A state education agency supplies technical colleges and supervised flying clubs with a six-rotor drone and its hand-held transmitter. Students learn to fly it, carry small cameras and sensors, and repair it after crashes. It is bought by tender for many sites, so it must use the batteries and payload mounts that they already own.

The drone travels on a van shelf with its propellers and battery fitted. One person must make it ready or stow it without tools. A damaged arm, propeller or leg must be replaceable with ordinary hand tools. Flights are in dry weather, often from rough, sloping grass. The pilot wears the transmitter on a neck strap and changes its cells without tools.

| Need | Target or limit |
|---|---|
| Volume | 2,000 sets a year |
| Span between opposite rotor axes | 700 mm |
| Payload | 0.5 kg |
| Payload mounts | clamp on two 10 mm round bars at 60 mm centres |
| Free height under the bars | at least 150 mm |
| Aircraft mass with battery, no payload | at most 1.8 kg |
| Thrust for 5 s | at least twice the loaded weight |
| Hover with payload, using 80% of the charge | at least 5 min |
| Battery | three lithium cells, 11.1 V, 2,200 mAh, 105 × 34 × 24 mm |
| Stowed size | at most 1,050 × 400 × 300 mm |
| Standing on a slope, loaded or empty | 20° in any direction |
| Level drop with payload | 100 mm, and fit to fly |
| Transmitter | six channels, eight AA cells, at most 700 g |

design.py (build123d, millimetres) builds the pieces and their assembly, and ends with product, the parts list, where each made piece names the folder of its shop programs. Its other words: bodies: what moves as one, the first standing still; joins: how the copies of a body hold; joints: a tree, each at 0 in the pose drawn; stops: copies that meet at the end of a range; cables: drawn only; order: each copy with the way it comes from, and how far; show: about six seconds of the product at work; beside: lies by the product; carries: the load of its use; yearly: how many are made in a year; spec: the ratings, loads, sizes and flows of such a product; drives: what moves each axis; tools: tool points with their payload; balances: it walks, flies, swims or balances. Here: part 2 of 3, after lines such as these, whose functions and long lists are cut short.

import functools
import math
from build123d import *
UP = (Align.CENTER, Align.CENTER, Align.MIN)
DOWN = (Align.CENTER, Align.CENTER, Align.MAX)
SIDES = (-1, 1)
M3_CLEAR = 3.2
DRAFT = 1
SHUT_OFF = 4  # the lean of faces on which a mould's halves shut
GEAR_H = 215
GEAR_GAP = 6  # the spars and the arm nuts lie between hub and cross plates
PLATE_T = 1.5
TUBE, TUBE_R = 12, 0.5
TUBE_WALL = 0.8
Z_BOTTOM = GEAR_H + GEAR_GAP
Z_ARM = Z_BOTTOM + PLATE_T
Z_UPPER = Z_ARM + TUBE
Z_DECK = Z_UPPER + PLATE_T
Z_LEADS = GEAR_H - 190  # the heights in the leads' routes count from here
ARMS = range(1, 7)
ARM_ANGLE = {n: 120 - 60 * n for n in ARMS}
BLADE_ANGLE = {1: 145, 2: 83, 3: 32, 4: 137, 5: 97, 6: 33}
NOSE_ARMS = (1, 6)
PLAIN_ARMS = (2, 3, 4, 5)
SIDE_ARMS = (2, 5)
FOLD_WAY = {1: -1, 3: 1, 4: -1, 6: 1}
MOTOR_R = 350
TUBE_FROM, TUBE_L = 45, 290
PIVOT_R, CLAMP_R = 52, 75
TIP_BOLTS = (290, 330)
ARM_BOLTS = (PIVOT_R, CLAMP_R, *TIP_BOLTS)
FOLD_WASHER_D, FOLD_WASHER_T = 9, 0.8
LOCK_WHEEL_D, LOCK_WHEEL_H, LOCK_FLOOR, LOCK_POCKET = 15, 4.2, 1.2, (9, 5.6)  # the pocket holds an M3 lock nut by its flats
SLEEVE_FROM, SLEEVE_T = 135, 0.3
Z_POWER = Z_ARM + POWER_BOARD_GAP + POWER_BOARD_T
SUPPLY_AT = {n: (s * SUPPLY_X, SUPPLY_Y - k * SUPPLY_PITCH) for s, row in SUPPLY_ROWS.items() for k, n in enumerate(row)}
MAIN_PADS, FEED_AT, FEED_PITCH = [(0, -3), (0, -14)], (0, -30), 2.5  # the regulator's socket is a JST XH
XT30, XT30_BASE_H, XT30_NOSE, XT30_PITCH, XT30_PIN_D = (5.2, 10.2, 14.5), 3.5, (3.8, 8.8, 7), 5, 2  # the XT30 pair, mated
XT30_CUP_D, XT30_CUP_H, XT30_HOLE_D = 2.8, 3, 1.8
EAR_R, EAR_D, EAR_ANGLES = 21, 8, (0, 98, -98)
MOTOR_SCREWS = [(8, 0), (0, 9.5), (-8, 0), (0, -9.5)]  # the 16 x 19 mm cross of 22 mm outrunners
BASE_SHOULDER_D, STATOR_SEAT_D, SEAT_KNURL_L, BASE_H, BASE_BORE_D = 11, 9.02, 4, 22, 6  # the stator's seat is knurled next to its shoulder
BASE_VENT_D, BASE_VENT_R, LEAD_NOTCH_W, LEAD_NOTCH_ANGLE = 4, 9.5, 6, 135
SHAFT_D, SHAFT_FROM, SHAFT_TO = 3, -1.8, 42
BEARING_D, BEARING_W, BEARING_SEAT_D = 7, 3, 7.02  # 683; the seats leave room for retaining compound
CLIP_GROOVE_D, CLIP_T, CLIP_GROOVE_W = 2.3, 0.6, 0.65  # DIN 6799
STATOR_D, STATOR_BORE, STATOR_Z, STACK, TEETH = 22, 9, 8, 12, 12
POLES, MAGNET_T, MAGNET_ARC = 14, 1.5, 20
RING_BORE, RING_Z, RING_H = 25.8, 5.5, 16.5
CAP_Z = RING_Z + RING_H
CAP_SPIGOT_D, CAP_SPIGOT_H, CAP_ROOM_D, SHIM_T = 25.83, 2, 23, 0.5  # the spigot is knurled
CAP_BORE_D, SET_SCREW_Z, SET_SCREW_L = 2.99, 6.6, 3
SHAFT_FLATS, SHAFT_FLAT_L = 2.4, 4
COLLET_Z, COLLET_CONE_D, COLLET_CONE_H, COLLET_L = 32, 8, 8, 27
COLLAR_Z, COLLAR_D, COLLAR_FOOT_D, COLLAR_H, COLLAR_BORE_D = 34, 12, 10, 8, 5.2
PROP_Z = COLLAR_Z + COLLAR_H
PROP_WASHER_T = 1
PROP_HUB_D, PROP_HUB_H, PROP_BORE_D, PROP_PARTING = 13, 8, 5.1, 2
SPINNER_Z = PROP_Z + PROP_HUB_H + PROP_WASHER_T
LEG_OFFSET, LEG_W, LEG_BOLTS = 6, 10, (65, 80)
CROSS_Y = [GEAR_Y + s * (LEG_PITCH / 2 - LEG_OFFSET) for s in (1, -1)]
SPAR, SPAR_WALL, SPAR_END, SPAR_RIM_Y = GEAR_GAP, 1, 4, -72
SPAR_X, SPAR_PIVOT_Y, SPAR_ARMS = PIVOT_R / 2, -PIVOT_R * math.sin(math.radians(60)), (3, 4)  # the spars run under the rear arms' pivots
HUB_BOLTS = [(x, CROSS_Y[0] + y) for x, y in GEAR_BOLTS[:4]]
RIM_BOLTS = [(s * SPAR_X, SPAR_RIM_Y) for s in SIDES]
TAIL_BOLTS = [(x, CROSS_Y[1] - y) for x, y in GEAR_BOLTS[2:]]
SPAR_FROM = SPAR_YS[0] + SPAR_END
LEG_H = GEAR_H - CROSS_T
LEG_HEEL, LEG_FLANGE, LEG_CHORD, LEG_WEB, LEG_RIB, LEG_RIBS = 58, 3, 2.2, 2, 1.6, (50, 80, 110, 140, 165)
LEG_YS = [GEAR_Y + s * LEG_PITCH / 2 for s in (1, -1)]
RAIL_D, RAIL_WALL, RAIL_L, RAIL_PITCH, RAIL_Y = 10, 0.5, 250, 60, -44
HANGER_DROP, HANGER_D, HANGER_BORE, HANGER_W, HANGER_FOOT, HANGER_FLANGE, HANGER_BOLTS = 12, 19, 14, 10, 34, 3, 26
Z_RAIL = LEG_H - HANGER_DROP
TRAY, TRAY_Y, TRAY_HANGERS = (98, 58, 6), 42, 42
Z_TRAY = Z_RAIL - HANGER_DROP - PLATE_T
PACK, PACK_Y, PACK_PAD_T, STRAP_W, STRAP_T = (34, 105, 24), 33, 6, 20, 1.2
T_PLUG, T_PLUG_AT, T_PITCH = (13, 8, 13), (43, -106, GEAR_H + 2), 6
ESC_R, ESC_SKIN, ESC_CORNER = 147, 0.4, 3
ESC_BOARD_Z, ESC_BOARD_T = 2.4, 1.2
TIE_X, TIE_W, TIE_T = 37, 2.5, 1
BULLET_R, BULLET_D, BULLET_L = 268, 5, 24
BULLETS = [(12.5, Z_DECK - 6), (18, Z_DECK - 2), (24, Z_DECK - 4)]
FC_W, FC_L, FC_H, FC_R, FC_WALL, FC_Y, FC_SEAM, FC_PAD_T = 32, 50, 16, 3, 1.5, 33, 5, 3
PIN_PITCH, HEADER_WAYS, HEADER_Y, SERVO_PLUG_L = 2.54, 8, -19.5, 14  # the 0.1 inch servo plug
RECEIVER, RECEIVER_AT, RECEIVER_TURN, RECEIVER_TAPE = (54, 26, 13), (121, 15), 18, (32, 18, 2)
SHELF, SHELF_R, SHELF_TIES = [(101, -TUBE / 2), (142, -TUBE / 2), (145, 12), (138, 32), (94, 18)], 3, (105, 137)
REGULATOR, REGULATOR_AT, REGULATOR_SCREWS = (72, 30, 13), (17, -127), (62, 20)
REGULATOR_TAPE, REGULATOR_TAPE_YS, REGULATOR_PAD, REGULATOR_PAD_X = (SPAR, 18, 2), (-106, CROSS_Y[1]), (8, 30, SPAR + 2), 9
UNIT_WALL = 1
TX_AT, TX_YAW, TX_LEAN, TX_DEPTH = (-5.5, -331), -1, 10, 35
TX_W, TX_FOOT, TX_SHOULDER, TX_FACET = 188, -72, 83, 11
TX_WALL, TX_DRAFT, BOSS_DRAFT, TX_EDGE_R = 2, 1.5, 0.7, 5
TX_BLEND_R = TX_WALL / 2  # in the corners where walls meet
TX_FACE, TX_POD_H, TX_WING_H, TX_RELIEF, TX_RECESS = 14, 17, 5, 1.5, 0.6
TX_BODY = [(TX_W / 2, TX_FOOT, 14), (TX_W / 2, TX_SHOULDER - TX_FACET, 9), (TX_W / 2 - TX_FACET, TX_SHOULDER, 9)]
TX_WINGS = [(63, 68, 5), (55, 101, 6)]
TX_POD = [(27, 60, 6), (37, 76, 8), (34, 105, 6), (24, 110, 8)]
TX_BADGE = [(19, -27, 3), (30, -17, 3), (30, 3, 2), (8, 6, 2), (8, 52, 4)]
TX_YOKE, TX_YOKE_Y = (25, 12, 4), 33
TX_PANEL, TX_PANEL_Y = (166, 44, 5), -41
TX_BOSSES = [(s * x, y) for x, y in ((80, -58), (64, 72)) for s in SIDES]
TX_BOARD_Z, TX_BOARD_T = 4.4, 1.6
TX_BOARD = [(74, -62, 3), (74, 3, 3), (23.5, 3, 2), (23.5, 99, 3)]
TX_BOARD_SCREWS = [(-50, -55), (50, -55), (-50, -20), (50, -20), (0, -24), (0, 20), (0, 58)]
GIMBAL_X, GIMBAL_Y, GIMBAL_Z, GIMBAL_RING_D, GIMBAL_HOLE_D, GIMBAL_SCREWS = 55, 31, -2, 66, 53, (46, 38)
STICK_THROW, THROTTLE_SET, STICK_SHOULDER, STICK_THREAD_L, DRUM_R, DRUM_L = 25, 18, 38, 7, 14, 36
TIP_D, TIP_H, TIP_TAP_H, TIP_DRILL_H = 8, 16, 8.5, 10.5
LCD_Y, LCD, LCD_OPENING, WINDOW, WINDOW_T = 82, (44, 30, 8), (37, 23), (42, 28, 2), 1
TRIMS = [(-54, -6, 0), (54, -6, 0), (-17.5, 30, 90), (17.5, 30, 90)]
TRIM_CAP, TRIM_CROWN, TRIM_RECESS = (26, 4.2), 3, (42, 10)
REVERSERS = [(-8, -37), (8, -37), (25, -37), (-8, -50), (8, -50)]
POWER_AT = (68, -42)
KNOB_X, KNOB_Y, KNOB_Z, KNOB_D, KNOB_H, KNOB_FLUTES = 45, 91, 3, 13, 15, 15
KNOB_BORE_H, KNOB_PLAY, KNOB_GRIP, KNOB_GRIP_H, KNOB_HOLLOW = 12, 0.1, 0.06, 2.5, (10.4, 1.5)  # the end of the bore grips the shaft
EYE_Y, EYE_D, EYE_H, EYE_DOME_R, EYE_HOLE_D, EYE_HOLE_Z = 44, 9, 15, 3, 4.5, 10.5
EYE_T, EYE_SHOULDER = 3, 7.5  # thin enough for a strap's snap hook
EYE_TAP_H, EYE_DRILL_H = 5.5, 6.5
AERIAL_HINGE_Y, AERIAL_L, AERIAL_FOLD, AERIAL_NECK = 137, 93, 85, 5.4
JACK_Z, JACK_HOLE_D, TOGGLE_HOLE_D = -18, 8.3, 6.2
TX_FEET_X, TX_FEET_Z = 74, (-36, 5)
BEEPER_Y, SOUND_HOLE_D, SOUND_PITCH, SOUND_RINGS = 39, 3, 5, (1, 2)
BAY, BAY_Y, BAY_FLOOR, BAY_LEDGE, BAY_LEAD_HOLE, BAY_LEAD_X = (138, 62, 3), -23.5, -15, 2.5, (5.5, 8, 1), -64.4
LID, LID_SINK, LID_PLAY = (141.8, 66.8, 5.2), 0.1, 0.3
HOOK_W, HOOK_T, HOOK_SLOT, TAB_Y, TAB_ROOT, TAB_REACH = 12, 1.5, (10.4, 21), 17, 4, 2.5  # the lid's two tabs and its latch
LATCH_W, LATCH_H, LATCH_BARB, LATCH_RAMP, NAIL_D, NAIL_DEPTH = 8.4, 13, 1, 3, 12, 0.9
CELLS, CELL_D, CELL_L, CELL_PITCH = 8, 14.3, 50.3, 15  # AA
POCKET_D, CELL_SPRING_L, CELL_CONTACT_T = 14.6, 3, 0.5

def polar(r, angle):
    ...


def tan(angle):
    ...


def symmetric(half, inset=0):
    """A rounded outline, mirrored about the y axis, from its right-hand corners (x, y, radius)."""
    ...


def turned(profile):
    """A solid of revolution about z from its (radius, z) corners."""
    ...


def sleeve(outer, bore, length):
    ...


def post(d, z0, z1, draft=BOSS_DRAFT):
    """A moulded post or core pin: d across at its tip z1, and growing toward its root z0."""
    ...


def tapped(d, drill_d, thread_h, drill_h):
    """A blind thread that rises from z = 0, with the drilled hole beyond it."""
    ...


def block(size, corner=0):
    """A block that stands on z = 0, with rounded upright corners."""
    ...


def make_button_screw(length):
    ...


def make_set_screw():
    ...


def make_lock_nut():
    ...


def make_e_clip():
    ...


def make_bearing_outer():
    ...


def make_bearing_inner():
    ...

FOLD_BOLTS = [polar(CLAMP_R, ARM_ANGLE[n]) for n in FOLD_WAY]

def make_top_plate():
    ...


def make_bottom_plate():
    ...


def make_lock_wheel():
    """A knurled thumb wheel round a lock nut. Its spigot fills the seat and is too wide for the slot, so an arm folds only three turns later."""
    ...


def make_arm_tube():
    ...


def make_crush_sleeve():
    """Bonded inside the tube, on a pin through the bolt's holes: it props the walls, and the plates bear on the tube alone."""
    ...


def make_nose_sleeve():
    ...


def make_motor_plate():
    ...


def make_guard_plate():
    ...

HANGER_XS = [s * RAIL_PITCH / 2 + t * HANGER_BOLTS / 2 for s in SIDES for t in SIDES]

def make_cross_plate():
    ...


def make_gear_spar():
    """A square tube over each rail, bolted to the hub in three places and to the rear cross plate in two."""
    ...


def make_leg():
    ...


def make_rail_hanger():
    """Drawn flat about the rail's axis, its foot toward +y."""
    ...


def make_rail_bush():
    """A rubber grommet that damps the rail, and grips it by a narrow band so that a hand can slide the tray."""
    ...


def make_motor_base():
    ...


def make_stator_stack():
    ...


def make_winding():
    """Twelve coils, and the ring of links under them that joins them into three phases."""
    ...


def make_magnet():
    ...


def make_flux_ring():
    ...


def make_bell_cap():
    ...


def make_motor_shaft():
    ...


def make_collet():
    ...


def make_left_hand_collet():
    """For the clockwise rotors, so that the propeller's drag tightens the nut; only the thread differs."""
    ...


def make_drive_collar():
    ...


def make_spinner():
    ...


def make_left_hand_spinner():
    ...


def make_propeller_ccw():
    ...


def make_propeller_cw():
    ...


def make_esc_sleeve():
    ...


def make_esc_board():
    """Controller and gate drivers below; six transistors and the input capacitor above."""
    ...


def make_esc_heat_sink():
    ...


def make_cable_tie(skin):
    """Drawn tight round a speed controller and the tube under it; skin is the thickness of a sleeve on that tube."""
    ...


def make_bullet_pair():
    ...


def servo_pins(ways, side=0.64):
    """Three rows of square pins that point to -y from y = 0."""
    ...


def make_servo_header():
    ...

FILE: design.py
def make_servo_plug():
    with BuildPart() as plug:
        with Locations((0, 0, 1.5 * PIN_PITCH)):
            Box(PIN_PITCH - 0.14, SERVO_PLUG_L, 3 * PIN_PITCH - 0.14, align=(Align.CENTER, Align.MAX, Align.CENTER))
        chamfer(plug.edges().filter_by(Axis.Y).group_by(Axis.Z)[-1].sort_by(Axis.X)[0], 0.6)  # the key
        add(servo_pins(1, 0.6), mode=Mode.SUBTRACT)
    return plug.part


def unit_case(size):
    """A thin case, open at its -x end for the leads."""
    length, w, h = size
    with BuildPart() as case:
        Box(length, w, h, align=UP)
        fillet(case.edges(), 2)
        with Locations((0, 0, UNIT_WALL)):
            Box(length - 2 * UNIT_WALL - 1, w - 2 * UNIT_WALL, h - 2 * UNIT_WALL, align=UP, mode=Mode.SUBTRACT)
        with Locations((-length / 2, 0, 2.5)):
            Box(6, w - 5, h - 5, align=UP, mode=Mode.SUBTRACT)
    return case.part


def make_receiver_case():
    length, w, h = RECEIVER
    with BuildPart() as case:
        add(unit_case(RECEIVER))
        with Locations((6, 0, h)):
            Box(28, w - 8, 0.6, mode=Mode.SUBTRACT)
        with Locations((length / 2, 4, 4)):
            Cylinder(1.2, 6, rotation=(0, 90, 0), mode=Mode.SUBTRACT)  # for the aerial
    return case.part


def make_receiver_board():
    """Radio chip under its can, and the output pins."""
    length, w, h = RECEIVER
    with BuildPart() as board:
        with Locations((0, 0, UNIT_WALL)):
            Box(length - 2 * UNIT_WALL - 1, w - 2 * UNIT_WALL, 1.5, align=UP)
            with Locations((4, 0, 0)):
                Box(16, 14, 4, align=UP)
        with Locations(Pos(8 - length / 2, 0, 2.7) * Rot(0, 0, -90)):
            add(make_servo_header())
            Box(HEADER_WAYS * PIN_PITCH, PIN_PITCH, 0.5, align=(Align.CENTER, Align.MIN, Align.MAX))
    return board.part


def make_receiver_shelf():
    """Tied on top of the arm's tube, it bears the whole receiver."""
    with BuildPart() as shelf:
        with BuildSketch() as plan:
            Polygon(*SHELF, align=None)
            fillet(plan.vertices(), SHELF_R)
            with Locations(*[(x, (TUBE + TIE_T) / 2) for x in SHELF_TIES]):
                Circle(M3_CLEAR / 2, mode=Mode.SUBTRACT)
        extrude(amount=PLATE_T)
    return shelf.part


def make_shelf_tie():
    """Drawn tight round the tube and through the shelf; z = 0 is the top of the tube."""
    half = [(TUBE / 2, -TUBE, TUBE_R), (TUBE / 2, PLATE_T, 0.1)]
    with BuildPart() as tie:
        with BuildSketch(Plane.YZ):
            add(symmetric(half, -TIE_T))
            add(symmetric(half), mode=Mode.SUBTRACT)
        extrude(amount=TIE_W / 2, both=True)
        with Locations((0, 0, -TUBE - 2.3)):
            Box(4.7, 5, 3.6)
    return tie.part


def make_regulator_case():
    length, w, h = REGULATOR
    with BuildPart() as case:
        add(unit_case(REGULATOR))
        with Locations((0, 0, h)):
            Box(length, 1.2, 0.8, mode=Mode.SUBTRACT)
            with GridLocations(*REGULATOR_SCREWS, 2, 2):
                add(turned([(0, 0), (2, 0), (2, 0.4), (1.3, 0.9), (0, 0.9)]))  # the cover's screw heads
                with Locations((0, 0, 0.9)):
                    Box(2.2, 0.5, 1, mode=Mode.SUBTRACT)
                    Box(0.5, 2.2, 1, mode=Mode.SUBTRACT)
    return case.part


def make_regulator_board():
    """Switching chip, choke and capacitors."""
    length, w, h = REGULATOR
    with BuildPart() as board:
        with Locations((0, 0, UNIT_WALL)):
            Box(length - 2 * UNIT_WALL - 1, w - 2 * UNIT_WALL, 1.6, align=UP)
            Box(12, 12, 8, align=UP)
            with Locations((-14, 0, 0)):
                Box(5, 6, 3.2, align=UP)
            with Locations((18, -6, 0), (18, 6, 0)):
                Cylinder(4, 9.5, align=UP)
    return board.part


# ---- Transmitter

BACK_PLANE = Plane((0, 0, -TX_DEPTH), (1, 0, 0), (0, -tan(TX_LEAN), 1))
TOGGLE_PLACES = [Plane((s * (TX_W - TX_FACET) / 2, TX_SHOULDER - TX_FACET / 2, 0), (0, 0, 1), (s, 1, 0)).location for s in SIDES]
AERIAL_Y = TX_POD[-1][1]
JACK_PLACE, *FOOT_PLACES = [Pos(x, TX_FOOT + abs(z) * tan(TX_DRAFT), z) * Rot(90 - math.copysign(TX_DRAFT, z), 0, 0) for x, z in [(0, JACK_Z)] + [(s * TX_FEET_X, z) for z in TX_FEET_Z for s in SIDES]]
LID_PLACE = BACK_PLANE.location * Pos(0, BAY_Y / math.cos(math.radians(TX_LEAN)), LID_SINK)
RECESS_X = LID[0] / 2 + LID_PLAY
GIMBALS = [(s * GIMBAL_X, GIMBAL_Y) for s in SIDES]
GIMBAL_SCREW_AT = [(x + sx * GIMBAL_SCREWS[0] / 2, y + sy * GIMBAL_SCREWS[1] / 2) for x, y in GIMBALS for sx in SIDES for sy in SIDES]
TX_CEILING = TX_FACE - TX_WALL
LATCH_SIDE = [(HOOK_W / 2, 0), (HOOK_W / 2, TX_WALL), (HOOK_W / 2 - (LATCH_H - TX_WALL) * tan(SHUT_OFF), LATCH_H)]


def tx_lobe(half, height, edge_r, inset):
    """One lobe of a shell as a solid, from the seam to z = height, less inset all round."""
    with BuildPart() as lobe:
        extrude(symmetric(half, inset), height - math.copysign(inset, height), dir=(0, 0, 1), taper=TX_DRAFT)
        fillet(lobe.faces().sort_by(Axis.Z)[-1 if height > 0 else 0].edges(), edge_r - inset)
    return lobe.part


@functools.cache
def tx_front_form(inset):
    with BuildPart() as form:
        add(tx_lobe(TX_BODY, TX_FACE, TX_EDGE_R, inset))
        add([tx_lobe(TX_WINGS, TX_WING_H, 2.5, inset), tx_lobe(TX_POD, TX_POD_H, 2.5, inset)])
        fillet(form.edges(Select.NEW), TX_BLEND_R + inset)
    return form.part


@functools.cache
def tx_back_form(inset):
    with BuildPart() as form:
        extrude(symmetric(TX_BODY, inset), -2 * TX_DEPTH, dir=(0, 0, 1), taper=TX_DRAFT)
        split(bisect_by=BACK_PLANE.offset(inset))
        fillet(form.faces().filter_by(GeomType.PLANE).sort_by(lambda face: face.normal_at().Z)[0].edges(), TX_EDGE_R - inset)
        add([tx_lobe(TX_WINGS, -11, 2.5, inset), tx_lobe(TX_POD, -14, 2.5, inset)])
        fillet(form.edges(Select.NEW), TX_BLEND_R + inset)
    return form.part


def tx_seam_holes():
    """Half in each shell: the toggles' bushes and the aerial's square neck. Their ends, and the neck's sides, lean away from the seam."""
    neck, through = (AERIAL_NECK + 0.25) / 2, TX_WALL + 2
    with BuildPart() as bush:
        with BuildSketch(Plane.YZ):
            Rectangle(2 * TOGGLE_HOLE_D, through)
        extrude(amount=TOGGLE_HOLE_D, both=True, taper=SHUT_OFF)
        Cylinder(TOGGLE_HOLE_D / 2, 2 * through, mode=Mode.INTERSECT)
    with BuildPart() as holes:
        with BuildSketch():
            with Locations((0, AERIAL_Y - TX_WALL / 2)):
                Rectangle(2 * neck * (1 + tan(SHUT_OFF)), through)
        extrude(amount=neck, both=True, taper=SHUT_OFF)
        with Locations(*[place * Pos(0, 0, -TX_WALL / 2) for place in TOGGLE_PLACES]):
            add(bush.part)
    return holes.part


def make_front_shell():
    with BuildPart() as shell:
        add(tx_front_form(0))
        with BuildSketch(Plane.XY.offset(TX_FACE - TX_RECESS)):
            with Locations((0, TX_PANEL_Y)):
                RectangleRounded(*TX_PANEL)
            with Locations(*[trim[:2] for trim in TRIMS[:2]]):
                SlotOverall(*TRIM_RECESS)
        extrude(amount=TX_RECESS, mode=Mode.SUBTRACT)
        with BuildSketch(Plane.XY.offset(TX_FACE - TX_RECESS)):
            with Locations(*GIMBALS):
                Circle(GIMBAL_RING_D / 2)
            with Locations((0, TX_YOKE_Y)):
                RectangleRounded(*TX_YOKE)
        extrude(amount=TX_RECESS + TX_RELIEF, taper=15)
        extrude(Plane.XY.offset(TX_FACE - TX_RECESS) * symmetric(TX_BADGE), TX_RECESS + TX_RELIEF, dir=(0, 0, 1), taper=15)
        with BuildSketch(Plane.XY.offset(TX_POD_H - WINDOW_T)):
            with Locations((0, LCD_Y)):
                RectangleRounded(WINDOW[0] + 0.4, WINDOW[1] + 0.4, WINDOW[2])
        extrude(amount=WINDOW_T, mode=Mode.SUBTRACT)
        add(tx_front_form(TX_WALL), mode=Mode.SUBTRACT)
        with Locations(*TX_BOSSES):
            add(post(6, TX_CEILING + 0.5, -1))
            add(post(2.15, -1, TX_CEILING, 0.6), mode=Mode.SUBTRACT)
        with Locations(*TX_BOARD_SCREWS):
            add(post(4.6, TX_CEILING + 0.5, TX_BOARD_Z + TX_BOARD_T))
            with Locations((0, 0, TX_CEILING)):
                Cylinder(0.9, TX_CEILING, align=DOWN, mode=Mode.SUBTRACT)
        with Locations(*GIMBALS):
            add(post(GIMBAL_HOLE_D, TX_POD_H, TX_CEILING - 1, DRAFT), mode=Mode.SUBTRACT)
        with BuildSketch(Plane.XY.offset(TX_WING_H - TX_WALL - 1)):
            with Locations(*GIMBAL_SCREW_AT):
                Circle(1.1)
            with Locations((0, EYE_Y)):
                Circle(M3_CLEAR / 2)
            with Locations((-KNOB_X, KNOB_Y), (KNOB_X, KNOB_Y)):
                Circle(3.6)
            with Locations((0, LCD_Y)):
                RectangleRounded(*LCD_OPENING, 1)
            for x, y, turn in TRIMS:
                with Locations((x, y)):
                    RectangleRounded(TRIM_CAP[0] + 3, TRIM_CAP[1] + 0.8, 1, rotation=turn)
            with Locations(*REVERSERS):
                SlotOverall(12, 4)
            with Locations(POWER_AT):
                RectangleRounded(11, 26, 3)
        extrude(amount=TX_POD_H, mode=Mode.SUBTRACT)
        add(tx_seam_holes(), mode=Mode.SUBTRACT)
    return shell.part


def bay_form(grown):
    """The cell bay as a solid that opens to the back, grown all round."""
    root = -TX_DEPTH - 15
    with BuildPart() as bay:
        with BuildSketch(Plane.XY.offset(root)):
            with Locations((0, BAY_Y)):
                RectangleRounded(BAY[0] + 2 * grown, BAY[1] + 2 * grown, BAY[2] + grown)
        extrude(amount=BAY_FLOOR + grown - root, taper=DRAFT)
        fillet(bay.faces().sort_by(Axis.Z)[-1].edges(), TX_BLEND_R + grown)
    return bay.part


def back_wells(grown):
    """The wells that the case screws lie in, grown all round."""
    with BuildPart() as wells:
        with Locations(*TX_BOSSES):
            add(post(6.2 + 2 * grown, -TX_DEPTH - 15, min(2 * grown - 3, 0)))
    return wells.part


def lid_recess(grown):
    """Where the lid lies, on a ledge all round the bay; grown all round."""
    with BuildPart() as recess:
        add(bay_form(BAY_LEDGE + grown))
        split(bisect_by=BACK_PLANE.offset(LID_SINK + TX_WALL + grown), keep=Keep.BOTTOM)
    return recess.part


def hook_slots():
    """Through the bay's end walls, so that the lid's tabs and latch reach under the skin of the back."""
    with BuildPart() as slots:
        with BuildSketch(Plane.XY.offset(BAY_FLOOR + TX_WALL + 1)):
            with Locations((-RECESS_X, BAY_Y - TAB_Y), (-RECESS_X, BAY_Y + TAB_Y), (RECESS_X, BAY_Y)):
                Rectangle(*HOOK_SLOT)
        extrude(amount=-TX_DEPTH, taper=SHUT_OFF)
        split(bisect_by=BACK_PLANE.offset(TX_WALL))
    return slots.part


def make_back_shell():
    with BuildPart() as inside:
        add(bay_form(TX_WALL))
        add(lid_recess(TX_WALL))
        add(back_wells(1.6))
        split(bisect_by=BACK_PLANE.offset(TX_WALL / 2))
    with BuildPart() as shell:
        add(tx_back_form(0))
        add(tx_back_form(TX_WALL), mode=Mode.SUBTRACT)
        add(inside.part)
        for room in (bay_form(0), lid_recess(0), hook_slots(), back_wells(0)):
            add(room, mode=Mode.SUBTRACT)
        with Locations(LID_PLACE * Pos(RECESS_X - 1, 0, NAIL_DEPTH - LID_SINK)):
            Cone(NAIL_D / 2 + 1, NAIL_D / 2, 2, align=DOWN, mode=Mode.SUBTRACT)  # lets a fingernail behind the latch
        with Locations(*TX_BOSSES):
            Cylinder(3.2, 1, align=DOWN, mode=Mode.SUBTRACT)  # locates the front shell's boss
            Cylinder(1.6, 4, align=DOWN, mode=Mode.SUBTRACT)
        with BuildSketch(Plane.XY.offset(BAY_FLOOR)):
            with Locations((BAY_LEAD_X, BAY_Y)):
                RectangleRounded(*BAY_LEAD_HOLE)
        extrude(amount=TX_WALL, mode=Mode.SUBTRACT)
        with Locations((0, BEEPER_Y), *[Pos(0, BEEPER_Y) * Pos(*polar(ring * SOUND_PITCH, 60 * k / ring)) for ring in SOUND_RINGS for k in range(6 * ring)]):
            Cylinder(SOUND_HOLE_D / 2, TX_DEPTH, align=DOWN, mode=Mode.SUBTRACT)
        with Locations((0, TX_FOOT + 1.5, JACK_Z)):
            Cylinder(JACK_HOLE_D / 2, 4, rotation=(90, 0, 0), mode=Mode.SUBTRACT)
        add(tx_seam_holes(), mode=Mode.SUBTRACT)
    return shell.part


def latch_form(inset):
    """The lid's U-shaped latch as a solid with its barb, or less inset and without; it narrows toward its bend."""
    end, barb = LID[0] / 2, RECESS_X + LATCH_BARB
    with BuildPart() as latch:
        with BuildSketch(Plane.XZ) as section:
            with Locations((end - LATCH_W / 2, 0)):
                Trapezoid(LATCH_W - 2 * inset, LATCH_H - inset, 90 - DRAFT, align=(Align.CENTER, Align.MIN))
            fillet(section.vertices().group_by(Axis.Y)[-1], 3.5 - inset)
            if not inset:
                Polygon((end - 0.5, TX_WALL), (barb, TX_WALL), (barb, TX_WALL + 0.5), (end - 0.5, TX_WALL + 0.5 + LATCH_RAMP), align=None)
        extrude(amount=HOOK_W / 2, both=True)
        with BuildSketch(Plane.YZ):
            Polygon(*[(s * y, z) for s in SIDES for y, z in LATCH_SIDE[::s]], align=None)
        extrude(amount=LID[0], mode=Mode.INTERSECT)
    return latch.part


def make_cell_lid():
    """From its outer face: two tabs hook under one end of the recess, and a U-shaped spring with a barb snaps under the other."""
    end = LID[0] / 2
    with BuildPart() as lid:
        with BuildSketch():
            RectangleRounded(*LID)
            with Locations((end, 0)):
                Rectangle(2 * (LATCH_W - HOOK_T), HOOK_W + 3, mode=Mode.SUBTRACT)
        extrude(amount=TX_WALL)
        with BuildSketch(Plane.XY.offset(TX_WALL)):
            with Locations(*[(-end - TAB_REACH, s * TAB_Y) for s in SIDES]):
                Rectangle(TAB_REACH + TAB_ROOT, HOOK_W, align=(Align.MIN, Align.CENTER))
        extrude(amount=HOOK_T)
        add(latch_form(0))
        add(latch_form(HOOK_T), mode=Mode.SUBTRACT)
    return lid.part


def make_window():
    with BuildPart() as window:
        with BuildSketch():
            RectangleRounded(*WINDOW)
        extrude(amount=WINDOW_T)
    return window.part


def make_transmitter_board():
    with BuildPart() as board:
        with BuildSketch():
            add(symmetric(TX_BOARD))
            with Locations(*TX_BOARD_SCREWS):
                Circle(1.2, mode=Mode.SUBTRACT)
        extrude(amount=TX_BOARD_T)
    return board.part


def make_gimbal_housing():
    """About the stick's pivot: a dished bezel, a frame with two pivots, and the outer potentiometer."""
    top = TX_CEILING - GIMBAL_Z
    r = GIMBAL_HOLE_D / 2 - 0.3
    with BuildPart() as housing:
        with Locations((0, 0, top)):
            Box(54, 48, 2, align=DOWN)
            Box(46, 42, top + 9, align=DOWN)
            with GridLocations(*GIMBAL_SCREWS, 2, 2):
                Cylinder(3, 8, align=DOWN)
        add(turned([(0, top - 1), (r, top - 1), (r, top + 4), (r - 2.5, top + 4), (r - 6, top + 0.5), (0, top + 0.5)]))
        with Locations((0, 0, top - 2)):
            Box(DRUM_L + 1, 34, 2 * top, align=DOWN, mode=Mode.SUBTRACT)
        with BuildSketch():
            RectangleRounded(DRUM_L + 1, 24, 3)
        extrude(amount=2 * top, mode=Mode.SUBTRACT)
        with Locations((26, 0, 0)):
            Box(6, 12, 12)
        Cylinder(2, 48, rotation=(0, 90, 0), mode=Mode.SUBTRACT)
        with Locations((0, 0, top)):
            with GridLocations(*GIMBAL_SCREWS, 2, 2):
                Cylinder(1, 6, align=DOWN, mode=Mode.SUBTRACT)
    return housing.part


def make_gimbal_cradle():
    """A slotted drum on two pivots, which carries the inner potentiometer."""
    with BuildPart() as cradle:
        Cylinder(DRUM_R, DRUM_L, rotation=(0, 90, 0))
        Cylinder(1.95, 47, rotation=(0, 90, 0))
        Cylinder(DRUM_R - 1.5, DRUM_L - 4, rotation=(0, 90, 0), mode=Mode.SUBTRACT)
        with Locations((0, 0, -7)):
            Box(DRUM_L, 2 * DRUM_R, DRUM_R, align=DOWN, mode=Mode.SUBTRACT)
        with BuildSketch():
            SlotOverall(20, 4.4)
        extrude(amount=DRUM_R, mode=Mode.SUBTRACT)
        with Locations((0, 8.4, 0)):
            Box(10, 8.4, 10)
        with Locations((0, -8.4, 0)):
            Box(7, 8.4, 7)
        Cylinder(1.5, 16, rotation=(90, 0, 0), mode=Mode.SUBTRACT)
    return cradle.part


def make_gimbal_stick():
    with BuildPart() as stick:
        add(turned([(0, 0), (1.75, 0), (1.75, STICK_SHOULDER - 7), (3.5, STICK_SHOULDER - 5), (3.5, STICK_SHOULDER), (1.5, STICK_SHOULDER), (1.5, STICK_SHOULDER + STICK_THREAD_L), (0, STICK_SHOULDER + STICK_THREAD_L)]))
        Cylinder(5, 8, rotation=(90, 0, 0))
        Cylinder(1.45, 15, rotation=(90, 0, 0))
    return stick.part


def make_stick_tip():
    r = TIP_D / 2
    with BuildPart() as tip:
        add(turned([(0, 0), (r - 0.5, 0), (r, 0.5), (r, TIP_H - 1), (r - 1, TIP_H), (0, TIP_H)]))
        add(tapped(3, 2.5, TIP_TAP_H, TIP_DRILL_H), mode=Mode.SUBTRACT)
    return tip.part


def make_strap_eye():
    with BuildPart() as eye:
        Cylinder(EYE_D / 2, EYE_H, align=UP)
        fillet(eye.edges().sort_by(Axis.Z)[-1], EYE_DOME_R)
        add(tapped(3, 2.5, EYE_TAP_H, EYE_DRILL_H), mode=Mode.SUBTRACT)
        with Locations(*[(0, s * (EYE_T + EYE_D) / 2, EYE_SHOULDER) for s in SIDES]):
            Box(EYE_D, EYE_D, EYE_H, align=UP, mode=Mode.SUBTRACT)
        with Locations((0, 0, EYE_HOLE_Z)):
            Cylinder(EYE_HOLE_D / 2, 2 * EYE_D, rotation=(90, 0, 0), mode=Mode.SUBTRACT)
    return eye.part


def board_switch(body, lever, lever_at=(0, 0)):
    with BuildPart() as switch:
        Box(*body, align=UP)
        with Locations(lever_at):
            add(block(lever, 0.8))
    return switch.part


def make_trim_switch():
    """A long arched cap with a nub at its crown, which the thumb rocks either way."""
    half, face = TRIM_CAP[0] / 2, TX_FACE - TX_BOARD_Z - TX_BOARD_T
    with BuildPart() as switch:
        add(board_switch((14, 7, 5), (3, TRIM_CAP[1] - 0.4, face + TRIM_CROWN + 1)))
        with BuildSketch(Plane.XZ):
            with BuildLine():
                Polyline((-half, face - 0.5), (-half, 5), (half, 5), (half, face - 0.5))
                ThreePointArc((half, face - 0.5), (0, face + TRIM_CROWN), (-half, face - 0.5))
            make_face()
        extrude(amount=TRIM_CAP[1] / 2, both=True)
    return switch.part


def make_toggle():
    """The panel's face is z = 0."""
    seat = -TX_WALL - 0.1
    with BuildPart() as toggle:
        add(turned([(0, seat - 1), (4, seat - 1), (4, seat), (3, seat), (3, 3.5), (1.1, 3.5), (1.5, 11), (0.9, 12), (0, 12)]))
        with Locations((0, 0, seat - 1)):
            Box(13, 8, 10, align=DOWN)
            Box(10, 0.8, 14, align=DOWN)
    return toggle.part


def make_stop_switch():
    """A toggle with a locking lever, which must be pulled out before it tips."""
    with BuildPart() as switch:
        add(make_toggle())
        add(turned([(0, 4.5), (2.2, 4.5), (2.7, 7), (2.7, 15), (2.2, 15.5), (0, 15.5)]))
    return switch.part


def d_shaft(under=0):
    """The 6 mm D shaft of panel controls, 4.5 across its flat."""
    with BuildSketch() as section:
        Circle(3 - under / 2)
        with Locations((0, 4.5)):
            Rectangle(6, 6, mode=Mode.SUBTRACT)
    return section.sketch


def make_knob_pot():
    """The panel's face is z = 0."""
    with BuildPart() as pot:
        with Locations((0, 0, -TX_WALL)):
            Box(9.5, 9.5, 7, align=DOWN)
            Cylinder(3.5, TX_WALL + 2.5, align=UP)
        with BuildSketch():
            add(d_shaft())
        extrude(amount=KNOB_Z + KNOB_BORE_H - 0.5)
    return pot.part


def make_knob():
    """A fluted knob that is pushed on a 6 mm D shaft; its pointer and the shaft's flat face +y."""
    r = KNOB_D / 2
    with BuildPart() as knob:
        Cylinder(r, 3, align=UP)
        with BuildSketch(Plane.XY.offset(3)):
            Circle(r)
            with PolarLocations(r + 0.25, KNOB_FLUTES, 180 / KNOB_FLUTES):
                Circle(0.055 * KNOB_D + 0.1, mode=Mode.SUBTRACT)
        extrude(amount=KNOB_H - 4)
        with Locations((0, 0, KNOB_H - 1)):
            Cone(r, r - 0.8, 1, align=UP)
        Cylinder(KNOB_HOLLOW[0] / 2, KNOB_HOLLOW[1], align=UP, mode=Mode.SUBTRACT)
        for under, depth in ((-KNOB_PLAY, KNOB_BORE_H - KNOB_GRIP_H), (KNOB_GRIP, KNOB_BORE_H)):
            with BuildSketch():
                add(d_shaft(under))
            extrude(amount=depth, mode=Mode.SUBTRACT)
        with Locations((0, KNOB_D / 4, KNOB_H)):
            Box(1.2, 0.3 * KNOB_D, 0.4, align=DOWN, mode=Mode.SUBTRACT)
    return knob.part


def make_jack():
    return turned([(0, -11), (3.2, -11), (3.2, -8), (4, -8), (4, 0), (5.5, 0), (5.5, 1.5), (2.85, 1.5), (2.85, -7), (1, -7), (1, 0), (0, 0)])


def make_aerial_base():
    """Along z, from the face of the case; its tongue carries the hinge."""
    hinge = AERIAL_HINGE_Y - AERIAL_Y
    with BuildPart() as base:
        add(turned([(0, -4), (4.5, -4), (4.5, -TX_WALL - 0.15), (2, -TX_WALL - 0.15), (2, 0), (4.5, 0), (4.2, hinge - 4.6), (0, hinge - 4.6)]))
        Box(AERIAL_NECK, AERIAL_NECK, TX_WALL + 1, align=DOWN)
        with BuildSketch(Plane.XZ):
            with Locations((0, hinge - 3)):
                SlotCenterToCenter(6, 7.6, rotation=90)
            with Locations((0, hinge)):
                Circle(1.25, mode=Mode.SUBTRACT)
        extrude(amount=1.5, both=True)
    return base.part


def make_aerial_whip():
    """Along z, from its hinge."""
    with BuildPart() as whip:
        add(turned([(0, -3), (3, -3), (4.2, -1), (4.2, 8), (3.2, AERIAL_L - 1.5), (2, AERIAL_L), (0, AERIAL_L)]))
        Box(10, 3, 11, mode=Mode.SUBTRACT)
        Cylinder(1.25, 4, rotation=(90, 0, 0))
    return whip.part


CELL_XS = [(k - (CELLS - 1) / 2) * CELL_PITCH for k in range(CELLS)]
CELL_Z = 1 + CELL_D / 2
POCKET_L = CELL_SPRING_L + CELL_L + CELL_CONTACT_T
POCKETS = [Pos(x, 0, CELL_Z) * Rot(90 + 180 * k, 0, 0) * Pos(0, 0, -POCKET_L / 2) for k, x in enumerate(CELL_XS)]


def make_cell_holder():
    """Each pocket has a spring at one end and a contact at the other."""
    with BuildPart() as holder:
        Box(CELLS * CELL_PITCH + 2, POCKET_L + 3, CELL_Z + 3.3, align=UP)
        with Locations(*[(x, 0, 1 + POCKET_D / 2) for x in CELL_XS]):
            Cylinder(POCKET_D / 2, POCKET_L, rotation=(90, 0, 0), mode=Mode.SUBTRACT)
        with Locations(*POCKETS):
            add(sleeve(6, 4.8, CELL_SPRING_L))
            with Locations((0, 0, POCKET_L)):
                Cylinder(3, CELL_CONTACT_T, align=DOWN)
    return holder.part


def make_cell():
    r = CELL_D / 2
    return turned([(0, 0), (r - 0.4, 0), (r, 0.5), (r, CELL_L - 1.7), (r - 0.4, CELL_L - 1.2), (2.55, CELL_L - 1.2), (2.55, CELL_L), (0, CELL_L)])


# ---- Places

FLIP = Rot(180, 0, 0)
ARM = {n: Rot(0, 0, ARM_ANGLE[n]) for n in ARMS}
MOTOR = {n: ARM[n] * Pos(MOTOR_R, 0, Z_ARM) for n in ARMS}
ROTOR = {n: MOTOR[n] * Rot(0, 0, BLADE_ANGLE[n] - ARM_ANGLE[n]) for n in ARMS}
ESC = {n: ARM[n] * Pos(ESC_R, 0, Z_UPPER + SLEEVE_T * (n in NOSE_ARMS)) for n in ARMS}
ARM_BODY = {n: f"arm {n}" if n in FOLD_WAY else "frame" for n in ARMS}
CAP_TURN = Rot(0, 0, 45)
EARS = [polar(EAR_R, a) for a in EAR_ANGLES]
MOUNT_BOLTS = [(r - MOTOR_R, 0) for r in TIP_BOLTS] + EARS
FIXED_BOLTS = [polar(PIVOT_R, ARM_ANGLE[n]) for n in ARMS if n not in SPAR_ARMS] + [polar(CLAMP_R, ARM_ANGLE[n]) for n in SIDE_ARMS]
SPAR_BOLTS = [polar(PIVOT_R, ARM_ANGLE[n]) for n in SPAR_ARMS] + RIM_BOLTS
SUPPLY = {n: Pos(*SUPPLY_AT[n], Z_POWER) for n in ARMS}
TRAY_HANGER_YS = [TRAY_Y + s * TRAY_HANGERS / 2 for s in SIDES]
LEG_BOLT_AT = [(s * x, y) for y in LEG_YS for s in SIDES for x in LEG_BOLTS]
HANGER_BOLT_AT = [(x, y) for y in CROSS_Y for x in HANGER_XS]
TRAY_BOLT_AT = [(x, y) for y in TRAY_HANGER_YS for x in HANGER_XS]
HANGERS = [Pos(s * RAIL_PITCH / 2, y, Z_RAIL) * Rot(turn, 0, 0) for ys, turn in ((CROSS_Y, 90), (TRAY_HANGER_YS, -90)) for y in ys for s in SIDES]
FC = Pos(0, FC_Y, Z_DECK + FC_PAD_T + FC_SEAM)
FC_PLUGS = [FC * Pos((k - (HEADER_WAYS - 1) / 2) * PIN_PITCH, HEADER_Y, 0) for k in range(HEADER_WAYS)]
RX = ARM[4] * Pos(*RECEIVER_AT, Z_DECK + RECEIVER_TAPE[2]) * Rot(0, 0, RECEIVER_TURN)
RX_PLUG = RX * Pos(8 - RECEIVER[0] / 2, PIN_PITCH / 2, 2.7) * Rot(0, 0, -90)
BEC = Pos(*REGULATOR_AT, GEAR_H + REGULATOR_PAD[2]) * Rot(0, 0, -90)
TX = Pos(*TX_AT, TX_DEPTH * math.cos(math.radians(TX_LEAN))) * Rot(0, 0, TX_YAW) * Rot(-TX_LEAN, 0, 0)
PIVOTS = [TX * Pos(x, y, GIMBAL_Z) for x, y in GIMBALS]
HOUSINGS = [PIVOTS[0] * Rot(0, 0, 180), PIVOTS[1]]
CRADLES = [HOUSINGS[0] * Rot(-THROTTLE_SET, 0, 0), HOUSINGS[1]]
TX_PARTS = TX * Pos(0, 0, TX_BOARD_Z + TX_BOARD_T)
KNOBS = [TX * Pos(s * KNOB_X, KNOB_Y, TX_WING_H) for s in SIDES]
AERIAL_HINGE = TX * Pos(0, AERIAL_HINGE_Y, 0)
HOLDER = TX * Pos(0, BAY_Y, BAY_FLOOR) * FLIP


def placed(piece, places):
    return [place * piece for place in places]


def at(spots, z, frame=Location(), turn=Location()):
    return [frame * Pos(x, y, z) * turn for x, y in spots]


def per_arm(frames, *places):
    return [frames[n] * place for n in ARMS for place in places]


def point(frame, *xyz):
    return (frame * Pos(*xyz)).position


def way(frame, *xyz):
    return tuple(point(frame, *xyz) - frame.position)


# ---- Leads

def cable(d, finish, points, bodies):
    """bodies: one name, or (first, how many points lie on it, second)."""
    first, count, second = (bodies, 0, bodies) if isinstance(bodies, str) else bodies
    points = [Vector(p) for p in points]
    chords = [(b - a).normalized() for a, b in zip(points, points[1:])]
    ways = [chords[0], *[(a + b).normalized() for a, b in zip(chords, chords[1:])], chords[-1]]
    return {"d": d, "finish": finish, "through": [[first if k < count else second, [round(v, 2) for v in p], [round(v, 3) for v in w]] for k, (p, w) in enumerate(zip(points, ways))]}

def abreast(route, gaps):
    """The two leads that lie left and right of a route, with that gap between their centres at each point."""
    route, across, pairs = [Vector(p) for p in route], Vector(), []
    for k, (p, gap) in enumerate(zip(route, gaps)):
        along = route[min(k + 1, len(route) - 1)] - route[max(k - 1, 0)]
        if math.hypot(along.X, along.Y) > 1:
            across = Vector(-along.Y, along.X, 0).normalized()
        pairs.append((p + across * gap / 2, p - across * gap / 2))
    return zip(*pairs)


def lifted(route):
    """A route whose heights count from Z_LEADS."""
    return [(x, y, z + Z_LEADS) for x, y, z in route]


def twisted(route, side, pitch=20, radius=0.7):
    """One lead of a pair that is twisted along a route."""
    path = Edge.make_spline([Vector(p) for p in route])
    count = 4 * round(path.length / pitch)
    points = []
    for k in range(count + 1):
        along = path.tangent_at(k / count)
        level = along.cross(Vector(0, 0, 1)).normalized()
        u, v = polar(side * radius, 90 * k)
        points.append(path.position_at(k / count) + level.cross(along) * u + level * v)
    return points


RED, BLACK, BLUE, WHITE, YELLOW = "#c8322d rubber", "black rubber", "#4a63c8 rubber", "white plastic", "#d9b93a rubber"
SUPPLY_D, MAIN_D, PHASE_D, COIL_D, SIGNAL_D = 2.2, 3.6, 2.2, 1.6, 1.2
ESC_PAD = ESC_BOARD_Z + ESC_BOARD_T
Z_CUPS = Z_POWER + XT30[2] + XT30_CUP_H
ARCH_R = 8
SUPPLY_ARCH = [(ARCH_R - u, v) for u, v in (polar(ARCH_R, a) for a in (120, 85, 50, 15, 0))]  # outward and upward from a plug's solder cups

# All leads lie on the deck, clear of the arms' roots; those of the folding arms are longest in the flying position
SUPPLY_ROUTES = {
    1: [(67, 110, 217), (62, 85, 220), (58, 60, 219), (56, 40, 216), (51, 18, 215.5), (47, -1, 217), (39, -11, 221)],
    2: [(133, 8, 218), (110, 38, 225), (80, 54, 227), (60, 47, 224), (46, 33, 218), (42, 17, 217), (38, 3, 222)],
    3: [(70, -108, 218), (78, -86, 219), (78, -58, 219), (66, -33, 217), (50, -25, 217), (39, -26, 221)],
    4: [(-69, -109, 216), (-65, -90, 217), (-63, -60, 217), (-60, -38, 216), (-50, -28, 217), (-39, -26, 221)],
    5: [(-133, -7, 216), (-115, -23, 217), (-92, -31, 218), (-66, -23, 217), (-51, -14, 217), (-39, -13, 221)],
    6: [(-61, 115, 216), (-45, 101, 216), (-24, 84, 215), (-20, 60, 215), (-21, 38, 216), (-26, 21, 215.5), (-38, 12, 215.5), (-42, 4, 218), (-37, -1.5, 223)]}
SUPPLY_TWIST = 4  # the point of a left arm's pair at which red crosses over black
SIGNAL_ROUTES = {
    1: [(62, 104, 216), (52, 76, 219), (47, 58, 226), (58, 42, 230), (68, 22, 227), (56, -2, 227), (36, -19, 232), (18, -21, 232), (10, -17, 227)],
    2: [(132, -6, 215), (121, -28, 215), (102, -60, 216), (74, -80, 225), (48, -66, 228), (22, -46, 227), (9, -32, 225), (6.5, -18, 223)],
    3: [(61, -108, 215), (50, -93, 214), (37, -83, 215), (26, -73, 221), (19, -61, 228), (10, -46, 228), (4, -24, 226)],
    4: [(-70, -108, 219), (-67, -88, 225), (-50, -68, 230), (-26, -62, 230), (-6, -58, 225), (2, -42, 226), (-1, -20, 224)],
    5: [(-136, -9, 213.5), (-131, -26, 222), (-122, -48, 231), (-106, -74, 232), (-78, -84, 233), (-46, -78, 233), (-20, -72, 225), (-6, -62, 218), (-6, -40, 219), (-4, -18, 222)],
    6: [(-70, 108, 216), (-76, 88, 216), (-76, 66, 218), (-64, 44, 222), (-45, 17, 228), (-31, -8, 232), (-17, -20, 232), (-8, -17, 227)]}
PHASE_ORDER = {n: (0, 1, 2) if n % 2 else (1, 0, 2) for n in ARMS}  # the pad that feeds each bullet plug: two leads cross for the clockwise rotors
PHASE_CROSS = 1.5
SIGNAL_WAY = {6: 1, 5: 2, 4: 3, 3: 5, 2: 6, 1: 7}
RECEIVER_WAY, REGULATOR_WAY = 0, 4
GROUND_ROW, PLUS_ROW, SIGNAL_ROW = -1, 0, 1
MAIN_RISERS = [[(0, 0, 0), (0.3, -0.4, 2.5), (2.5, -3.5, 8.5), (7, -11, 12)], [(0, 0, 0), (0.2, -0.5, 2.5), (1.5, -4.5, 8.5)]]  # from the plus and the minus pad
MAIN_ROUTE = [*lifted([(8, -28, 215), (14, -40, 217), (31, -58, 220), (41, -80, 221), (43, -92, 220.5), (43, -102, 216), (43, -106, 207)]), (*T_PLUG_AT[:2], T_PLUG_AT[2] + T_PLUG[2])]
# From the pack under the right bar, then back outside it, clear of the payload
PACK_ROUTE = [*lifted([(3, PACK_Y - PACK[1] / 2, 145), (3, -24, 145), (6.5, -29.6, 146.5), (14, -32.2, 150), (24, -32.3, 155), (33, -33.2, 160), (39.7, -36.8, 164), (42.6, -44, 165), (43.5, -58, 165),
                       (44, -78, 164.5), (43, -94, 164.5), (43, -102.8, 167.2), (43, -106, 174.5)]), (*T_PLUG_AT[:2], T_PLUG_AT[2] - T_PLUG[2])]
FEED_ROUTE = [(*FEED_AT, Z_POWER), *lifted([(*FEED_AT, 209), (0, -34, 213.5), (3, -48, 213), (9, -70, 213.5), (11, -83, 212), (11, -91, 205), (11, -98, 202.4), (11, -103, 201.4)])]
BEC_ROUTE = lifted([(23, -103, 201.9), (23, -94, 203), (22, -87, 208), (19, -82, 215), (12, -68, 220), (3, -45, 220), (1.3, -20, 221.5)])
RECEIVER_ROUTE = lifted([(-30, -56, 223), (-14, -38, 223), (-10, -18, 222.5)])


def supply_pair(n):
    """Red, then black. Every plug has its plus toward the nose and every speed controller on the same pad, so the pairs of the left arms take half a twist."""
    x, y = SUPPLY_AT[n]
    route = [point(ESC[n], u, 0, ESC_PAD + SUPPLY_D / 2) for u in (5, -2)] + lifted(SUPPLY_ROUTES[n]) + [(x + math.copysign(out, x), y, Z_CUPS + up) for out, up in SUPPLY_ARCH]
    black, red = abreast(route, [8, 7.5] + [SUPPLY_D + 0.4] * len(SUPPLY_ROUTES[n]) + [3, 4] + [XT30_PITCH] * 3)
    if x > 0:
        return red, black
    k, over = SUPPLY_TWIST, Vector(0, 0, SUPPLY_D)
    return [*red[:k], Vector(route[k]) + over, *black[k + 1:]], [*black[:k], Vector(route[k]) - over, *red[k + 1:]]


MAIN_PAIR = [[Vector(*pad, Z_POWER) + Vector(step) for step in riser] + list(lead)
             for pad, riser, lead in zip(MAIN_PADS, MAIN_RISERS, abreast(MAIN_ROUTE, [MAIN_D + 0.2] * (len(MAIN_ROUTE) - 3) + [5, T_PITCH, T_PITCH]))]
PACK_PAIR = list(abreast(PACK_ROUTE, [T_PITCH, 5] + [MAIN_D + 0.6] * (len(PACK_ROUTE) - 5) + [5, T_PITCH, T_PITCH]))
FEED_PAIR = [[Vector(p) + Vector(s * gap / 2, 0, 0) for p, gap in zip(FEED_ROUTE, [FEED_PITCH] * 2 + [COIL_D + 0.1] * (len(FEED_ROUTE) - 3) + [4])] for s in SIDES]


def plug_end(plug, row=0, out=0):
    return point(plug, 0, -SERVO_PLUG_L - out, (1.5 + row) * PIN_PITCH)


def plugged_pair(route, plug, white_row, bodies):
    """A twisted pair that parts behind its plug: white to the given row of pins, black to ground."""
    route = route + [plug_end(plug, (white_row + GROUND_ROW) / 2, 8)]
    return [cable(SIGNAL_D, finish, twisted(route, side) + [plug_end(plug, row, 2), plug_end(plug, row)], bodies) for finish, side, row in ((WHITE, 1, white_row), (BLACK, -1, GROUND_ROW))]


def arm_leads(n):
    body, plug = ARM_BODY[n], FC_PLUGS[SIGNAL_WAY[n]]
    leads = [cable(SUPPLY_D, finish, points, (body, 3, "frame")) for finish, points in zip((RED, BLACK), supply_pair(n))]
    route = [point(ESC[n], x, 0, ESC_PAD + 1.3) for x in (4, -3)] + lifted(SIGNAL_ROUTES[n])
    leads += plugged_pair(route, plug, SIGNAL_ROW, (body, 7, "frame"))
    notch = MOTOR[n] * Rot(0, 0, LEAD_NOTCH_ANGLE)
    for k, (y, z) in enumerate(BULLETS):
        phase = PHASE_ORDER[n][k]
        pad, lane = 5.5 * (phase - 1), (1 - k) * (COIL_D + 0.1)
        leads.append(cable(PHASE_D, BLUE, [*[point(ESC[n], x, pad, ESC_PAD + PHASE_D / 2) for x in (57, 65)], point(ARM[n], 238, (pad + y) / 2 + 1, Z_DECK + 2 + (k - phase) * PHASE_CROSS),
                                           *[point(ARM[n], BULLET_R + x, y, z) for x in (-6, 0)]], body))
        leads.append(cable(COIL_D, (BLACK, YELLOW, RED)[k], [*[point(ARM[n], BULLET_R + BULLET_L + x, y, z) for x in (0, 5)], point(ARM[n], 316, 14 + 1.8 * k, Z_ARM + 6),
                                                             *[point(notch, r, lane, h) for r, h in ((24, 3), (16, 2), (11.5, 2.8), (8, 5.3))]], body))
    return leads


def hub_leads():
    leads = [cable(MAIN_D, finish, points, "frame") for pair in (MAIN_PAIR, PACK_PAIR) for finish, points in zip((RED, BLACK), pair)]
    leads += [cable(COIL_D, finish, points, "frame") for finish, points in zip((RED, BLACK), FEED_PAIR)]
    plug = FC_PLUGS[REGULATOR_WAY]
    leads += plugged_pair(BEC_ROUTE, plug, PLUS_ROW, "frame")
    leads.append(cable(1, BLACK, [*[Vector(p) + Vector(-2.4, 0, 0.4) for p in BEC_ROUTE[:-1]], plug_end(plug, SIGNAL_ROW, 18), plug_end(plug, SIGNAL_ROW, 4), plug_end(plug, SIGNAL_ROW)], "frame"))
    plug = FC_PLUGS[RECEIVER_WAY]
    for row, finish in ((SIGNAL_ROW, "#e08a3c plastic"), (PLUS_ROW, RED), (GROUND_ROW, "#5a3322 plastic")):
        middle = [Vector(p) + Vector(-1.1, 0.6, 0.4) * row for p in RECEIVER_ROUTE]
        leads.append(cable(SIGNAL_D, finish, [plug_end(RX_PLUG, row), plug_end(RX_PLUG, row, 5), *middle, plug_end(plug, row, 4), plug_end(plug, row)], ("arm 4", 2, "frame")))
    leads.append(cable(1, "light grey plastic", [point(RX, *p) for p in ((19, 4, 3), (24, 4, 4), (30, 4, 4), (55, 8, 2), (85, 17, -4))], "arm 4"))
    return leads


# Where the transmitter's leads plug into the back of its board
TX_SOCKETS = {"cells": (-62, -34), "charge": (0, -58), "outer pot": (66, -12), "inner pot": (15, 12), "knob": (16, 62), "toggle": (16, 48), "aerial": (0, 92)}


def transmitter_leads():
    def socket(name, side=1, shift=0):
        x, y = TX_SOCKETS[name]
        return [(side * x + shift, y, z) for z in (1, TX_BOARD_Z)]

    def lead(d, finish, route):
        return cable(d, finish, [point(TX, *p) for p in route], "frame")

    x, y = BAY_LEAD_X, BAY_Y
    leads = [lead(1.2, BLACK, [(0, AERIAL_Y - 4, 0), (0, 102, -1.5), (0, 96, -2.5), *socket("aerial")])]
    # Both supply leads lie in a loop over the cell bay, long enough to be plugged in with the shells side by side
    for s, finish in zip(SIDES, (RED, BLACK)):
        loop = [(-56, y + s, -10), (-20, y + s, -10), (2, y + s, -10), (9 + s, y - 6, -10), (2, y - 12 - s, -10), (-20, y - 12 - s, -10), (-54, y - 11.5 - s, -10), (-61 - s, y - 11 - s / 2, -5 - s / 2)]
        leads.append(lead(1, finish, [(x + 3.7, y + s, -22), (x + 0.8, y + s, -19.5), (x, y + s, -15), (x + 2.5, y + s, -11), *loop, *socket("cells", 1, -s)]))
        loop = [(8, -63 - s, -9), (30, -62 - s, -9), (50, -60 - s, -9), (57 + s, -54, -9), (50, -48 + s, -9), (30, -50 + s, -9), (9, -56 + s, -9), (1 - s, -58, -5)]
        leads.append(lead(1, finish, [(-s, -62, JACK_Z + 3.3), (1 - s, -62.5 - s / 2, -11), *loop, *socket("charge", 1, -s)]))
    for s, cradle, body in zip(SIDES, CRADLES, ("throttle cradle", "pitch cradle")):
        leads.append(lead(1.4, WHITE, [(s * 82, 25, -4), (s * 82, 14, -5), (s * 76, 1, -6), (s * 68, -9, -4), *socket("outer pot", s)]))
        leads.append(lead(1.4, YELLOW, [(s * KNOB_X, 86.2, -1), (s * 43, 78, -3), (s * 30, 69, -6), (s * 19, 63.5, -4), *socket("knob", s)]))
        leads.append(lead(1.4, BLUE, [(s * 76.4, 65.4, 0), (s * 70, 61, -2), (s * 55, 60, -5), (s * 30, 55, -6), (s * 19, 49.5, -4), *socket("toggle", s)]))
        route = [(s * 42, 30, -19), (s * 26, 24, -15), (s * 17, 15, -6), *socket("inner pot", s)]
        leads.append(cable(1.4, WHITE, [point(cradle, 0, 8.4, -5), point(cradle, -1.5, 8, -11), *[point(TX, *p) for p in route]], (body, 2, "frame")))
    return leads


if __name__ == "__main__":
    nut, spacer = make_lock_nut(), sleeve(6, M3_CLEAR, TUBE)
    assembly = Compound(children=[
        Pos(0, 0, Z_BOTTOM) * make_bottom_plate(),  # Bottom plate-1
        Pos(0, 0, Z_UPPER) * make_top_plate(),  # Top plate-1
        *placed(make_button_screw(20), at(FIXED_BOLTS, Z_DECK)),  # Arm screw
        *placed(nut, at(FIXED_BOLTS, Z_BOTTOM, turn=FLIP)),  # Arm nut
        *placed(make_button_screw(25), at(FOLD_BOLTS, Z_DECK + FOLD_WASHER_T)),  # Fold screw
        *placed(sleeve(FOLD_WASHER_D, M3_CLEAR, FOLD_WASHER_T), at(FOLD_BOLTS, Z_DECK)),  # Fold washer
        *placed(make_lock_wheel(), at(FOLD_BOLTS, Z_BOTTOM)),  # Lock wheel
        *placed(nut, at(FOLD_BOLTS, Z_BOTTOM - LOCK_FLOOR, turn=FLIP)),  # Fold nut
        *placed(spacer, at(HUB_BOLTS + RIM_BOLTS, Z_ARM)),  # Hub spacer
        *placed(sleeve(6, M3_CLEAR, GEAR_GAP), at(HUB_BOLTS[:2], GEAR_H)),  # Gear spacer
        *placed(make_gear_spar(), [Pos(s * SPAR_X, SPAR_FROM, GEAR_H + SPAR / 2) * Rot(0, 0, -90) for s in SIDES]),  # Gear spar
        *placed(make_button_screw(28), at(SPAR_BOLTS, Z_DECK)),  # Spar screw
        *placed(make_button_screw(14), at(TAIL_BOLTS, Z_BOTTOM)),  # Tail screw
        *placed(nut, at(SPAR_BOLTS, GEAR_H, turn=FLIP) + at(TAIL_BOLTS, LEG_H, turn=FLIP)),  # Spar nut
        *placed(make_button_screw(30), at(HUB_BOLTS, Z_DECK)),  # Hub screw
        *placed(nut, at(HUB_BOLTS, LEG_H, turn=FLIP)),  # Hub nut
        *placed(make_arm_tube(), per_arm(ARM, Pos(TUBE_FROM, 0, Z_ARM + TUBE / 2))),  # Arm tube
        *placed(make_crush_sleeve(), per_arm(ARM, *[Pos(r, 0, Z_ARM + TUBE_WALL) for r in ARM_BOLTS])),  # Crush sleeve
        *placed(make_nose_sleeve(), [ARM[n] * Pos(SLEEVE_FROM, 0, Z_ARM + TUBE / 2) for n in NOSE_ARMS]),  # Nose sleeve
        *placed(make_motor_plate(), per_arm(MOTOR, Pos(0, 0, -PLATE_T))),  # Motor plate
        *placed(make_guard_plate(), per_arm(MOTOR, Pos(0, 0, TUBE))),  # Guard plate
        *placed(spacer, per_arm(MOTOR, *at(EARS, 0))),  # Mount spacer
        *placed(make_button_screw(20), per_arm(MOTOR, *at(MOUNT_BOLTS, TUBE + PLATE_T))),  # Mount screw
        *placed(nut, per_arm(MOTOR, *at(MOUNT_BOLTS, -PLATE_T, turn=FLIP))),  # Mount nut
        *placed(make_button_screw(6), per_arm(MOTOR, *at(MOTOR_SCREWS, -PLATE_T, turn=FLIP))),  # Motor screw
        *placed(make_motor_base(), MOTOR.values()),  # Motor base
        *placed(make_bearing_outer(), per_arm(MOTOR, Pos(0, 0, 0), Pos(0, 0, BASE_H - BEARING_W))),  # Bearing outer ring
        *placed(make_bearing_inner(), per_arm(MOTOR, Pos(0, 0, 0), Pos(0, 0, BASE_H - BEARING_W))),  # Bearing inner ring
        *placed(make_stator_stack(), per_arm(MOTOR, Pos(0, 0, STATOR_Z))),  # Stator stack
        *placed(make_winding(), per_arm(MOTOR, Pos(0, 0, STATOR_Z))),  # Stator winding
        *placed(make_flux_ring(), per_arm(ROTOR, Pos(0, 0, RING_Z))),  # Flux ring
        *placed(make_magnet(), per_arm(ROTOR, *[Pos(0, 0, STATOR_Z) * Rot(0, 0, 360 * k / POLES) for k in range(POLES)])),  # Magnet
        *placed(make_bell_cap(), per_arm(ROTOR, Pos(0, 0, CAP_Z) * CAP_TURN)),  # Bell cap
        *placed(make_set_screw(), per_arm(ROTOR, *[CAP_TURN * Pos(s * (SHAFT_FLATS / 2 + SET_SCREW_L), 0, CAP_Z + SET_SCREW_Z) * Rot(0, s * 90, 0) for s in SIDES])),  # Set screw
        *placed(make_motor_shaft(), per_arm(ROTOR, CAP_TURN)),  # Motor shaft
        *placed(sleeve(4.3, SHAFT_D + 0.1, SHIM_T), per_arm(ROTOR, Pos(0, 0, BASE_H))),  # Shim
        *placed(make_e_clip(), per_arm(ROTOR, Pos(0, 0, -CLIP_T))),  # E-clip
        *placed(make_collet(), [ROTOR[n] * Pos(0, 0, COLLET_Z) for n in ARMS[::2]]),  # Collet
        *placed(make_left_hand_collet(), [ROTOR[n] * Pos(0, 0, COLLET_Z) for n in ARMS[1::2]]),  # Left-hand collet
        *placed(make_drive_collar(), per_arm(ROTOR, Pos(0, 0, COLLAR_Z))),  # Drive collar
        *placed(make_propeller_ccw(), [ROTOR[n] * Pos(0, 0, PROP_Z) for n in ARMS[::2]]),  # Propeller CCW
        *placed(make_propeller_cw(), [ROTOR[n] * Pos(0, 0, PROP_Z) for n in ARMS[1::2]]),  # Propeller CW
        *placed(sleeve(10, 5.3, PROP_WASHER_T), per_arm(ROTOR, Pos(0, 0, PROP_Z + PROP_HUB_H))),  # Propeller washer
        *placed(make_spinner(), [ROTOR[n] * Pos(0, 0, SPINNER_Z) for n in ARMS[::2]]),  # Spinner nut
        *placed(make_left_hand_spinner(), [ROTOR[n] * Pos(0, 0, SPINNER_Z) for n in ARMS[1::2]]),  # Left-hand spinner nut
        *placed(make_esc_sleeve(), ESC.values()),  # Speed controller sleeve
        *placed(make_esc_board(), ESC.values()),  # Speed controller board
        *placed(make_esc_heat_sink(), ESC.values()),  # Speed controller heat sink
        *placed(make_cable_tie(0), [ESC[n] * Pos(TIE_X, 0, 0) for n in PLAIN_ARMS]),  # Cable tie
        *placed(make_cable_tie(SLEEVE_T), [ESC[n] * Pos(TIE_X, 0, 0) for n in NOSE_ARMS]),  # Nose cable tie
        *placed(make_bullet_pair(), per_arm(ARM, *[Pos(BULLET_R, y, z) * Rot(0, 90, 0) for y, z in BULLETS])),  # Bullet plug
        *placed(make_cross_plate(), [Pos(0, y, LEG_H) * Rot(0, 0, turn) for y, turn in zip(CROSS_Y, (0, 180))]),  # Cross plate
        *placed(make_leg(), [Pos(0, y, 0) * Rot(0, 0, turn) * Rot(90, 0, 0) for y in LEG_YS for turn in (180, 0)]),  # Leg
        *placed(make_button_screw(12), at(LEG_BOLT_AT, GEAR_H)),  # Leg screw
        *placed(nut, at(LEG_BOLT_AT, LEG_H - LEG_FLANGE, turn=FLIP * Rot(0, 0, 90))),  # Leg nut
        *placed(make_rail_hanger(), HANGERS),  # Rail hanger
        *placed(make_rail_bush(), HANGERS),  # Rail bush
        *placed(make_button_screw(12), at(HANGER_BOLT_AT, GEAR_H)),  # Hanger screw
        *placed(make_button_screw(10), at(TRAY_BOLT_AT, Z_TRAY, turn=FLIP)),  # Tray screw
        *placed(nut, at(HANGER_BOLT_AT, LEG_H - HANGER_FLANGE, turn=FLIP) + at(TRAY_BOLT_AT, Z_TRAY + PLATE_T + HANGER_FLANGE)),  # Hanger nut
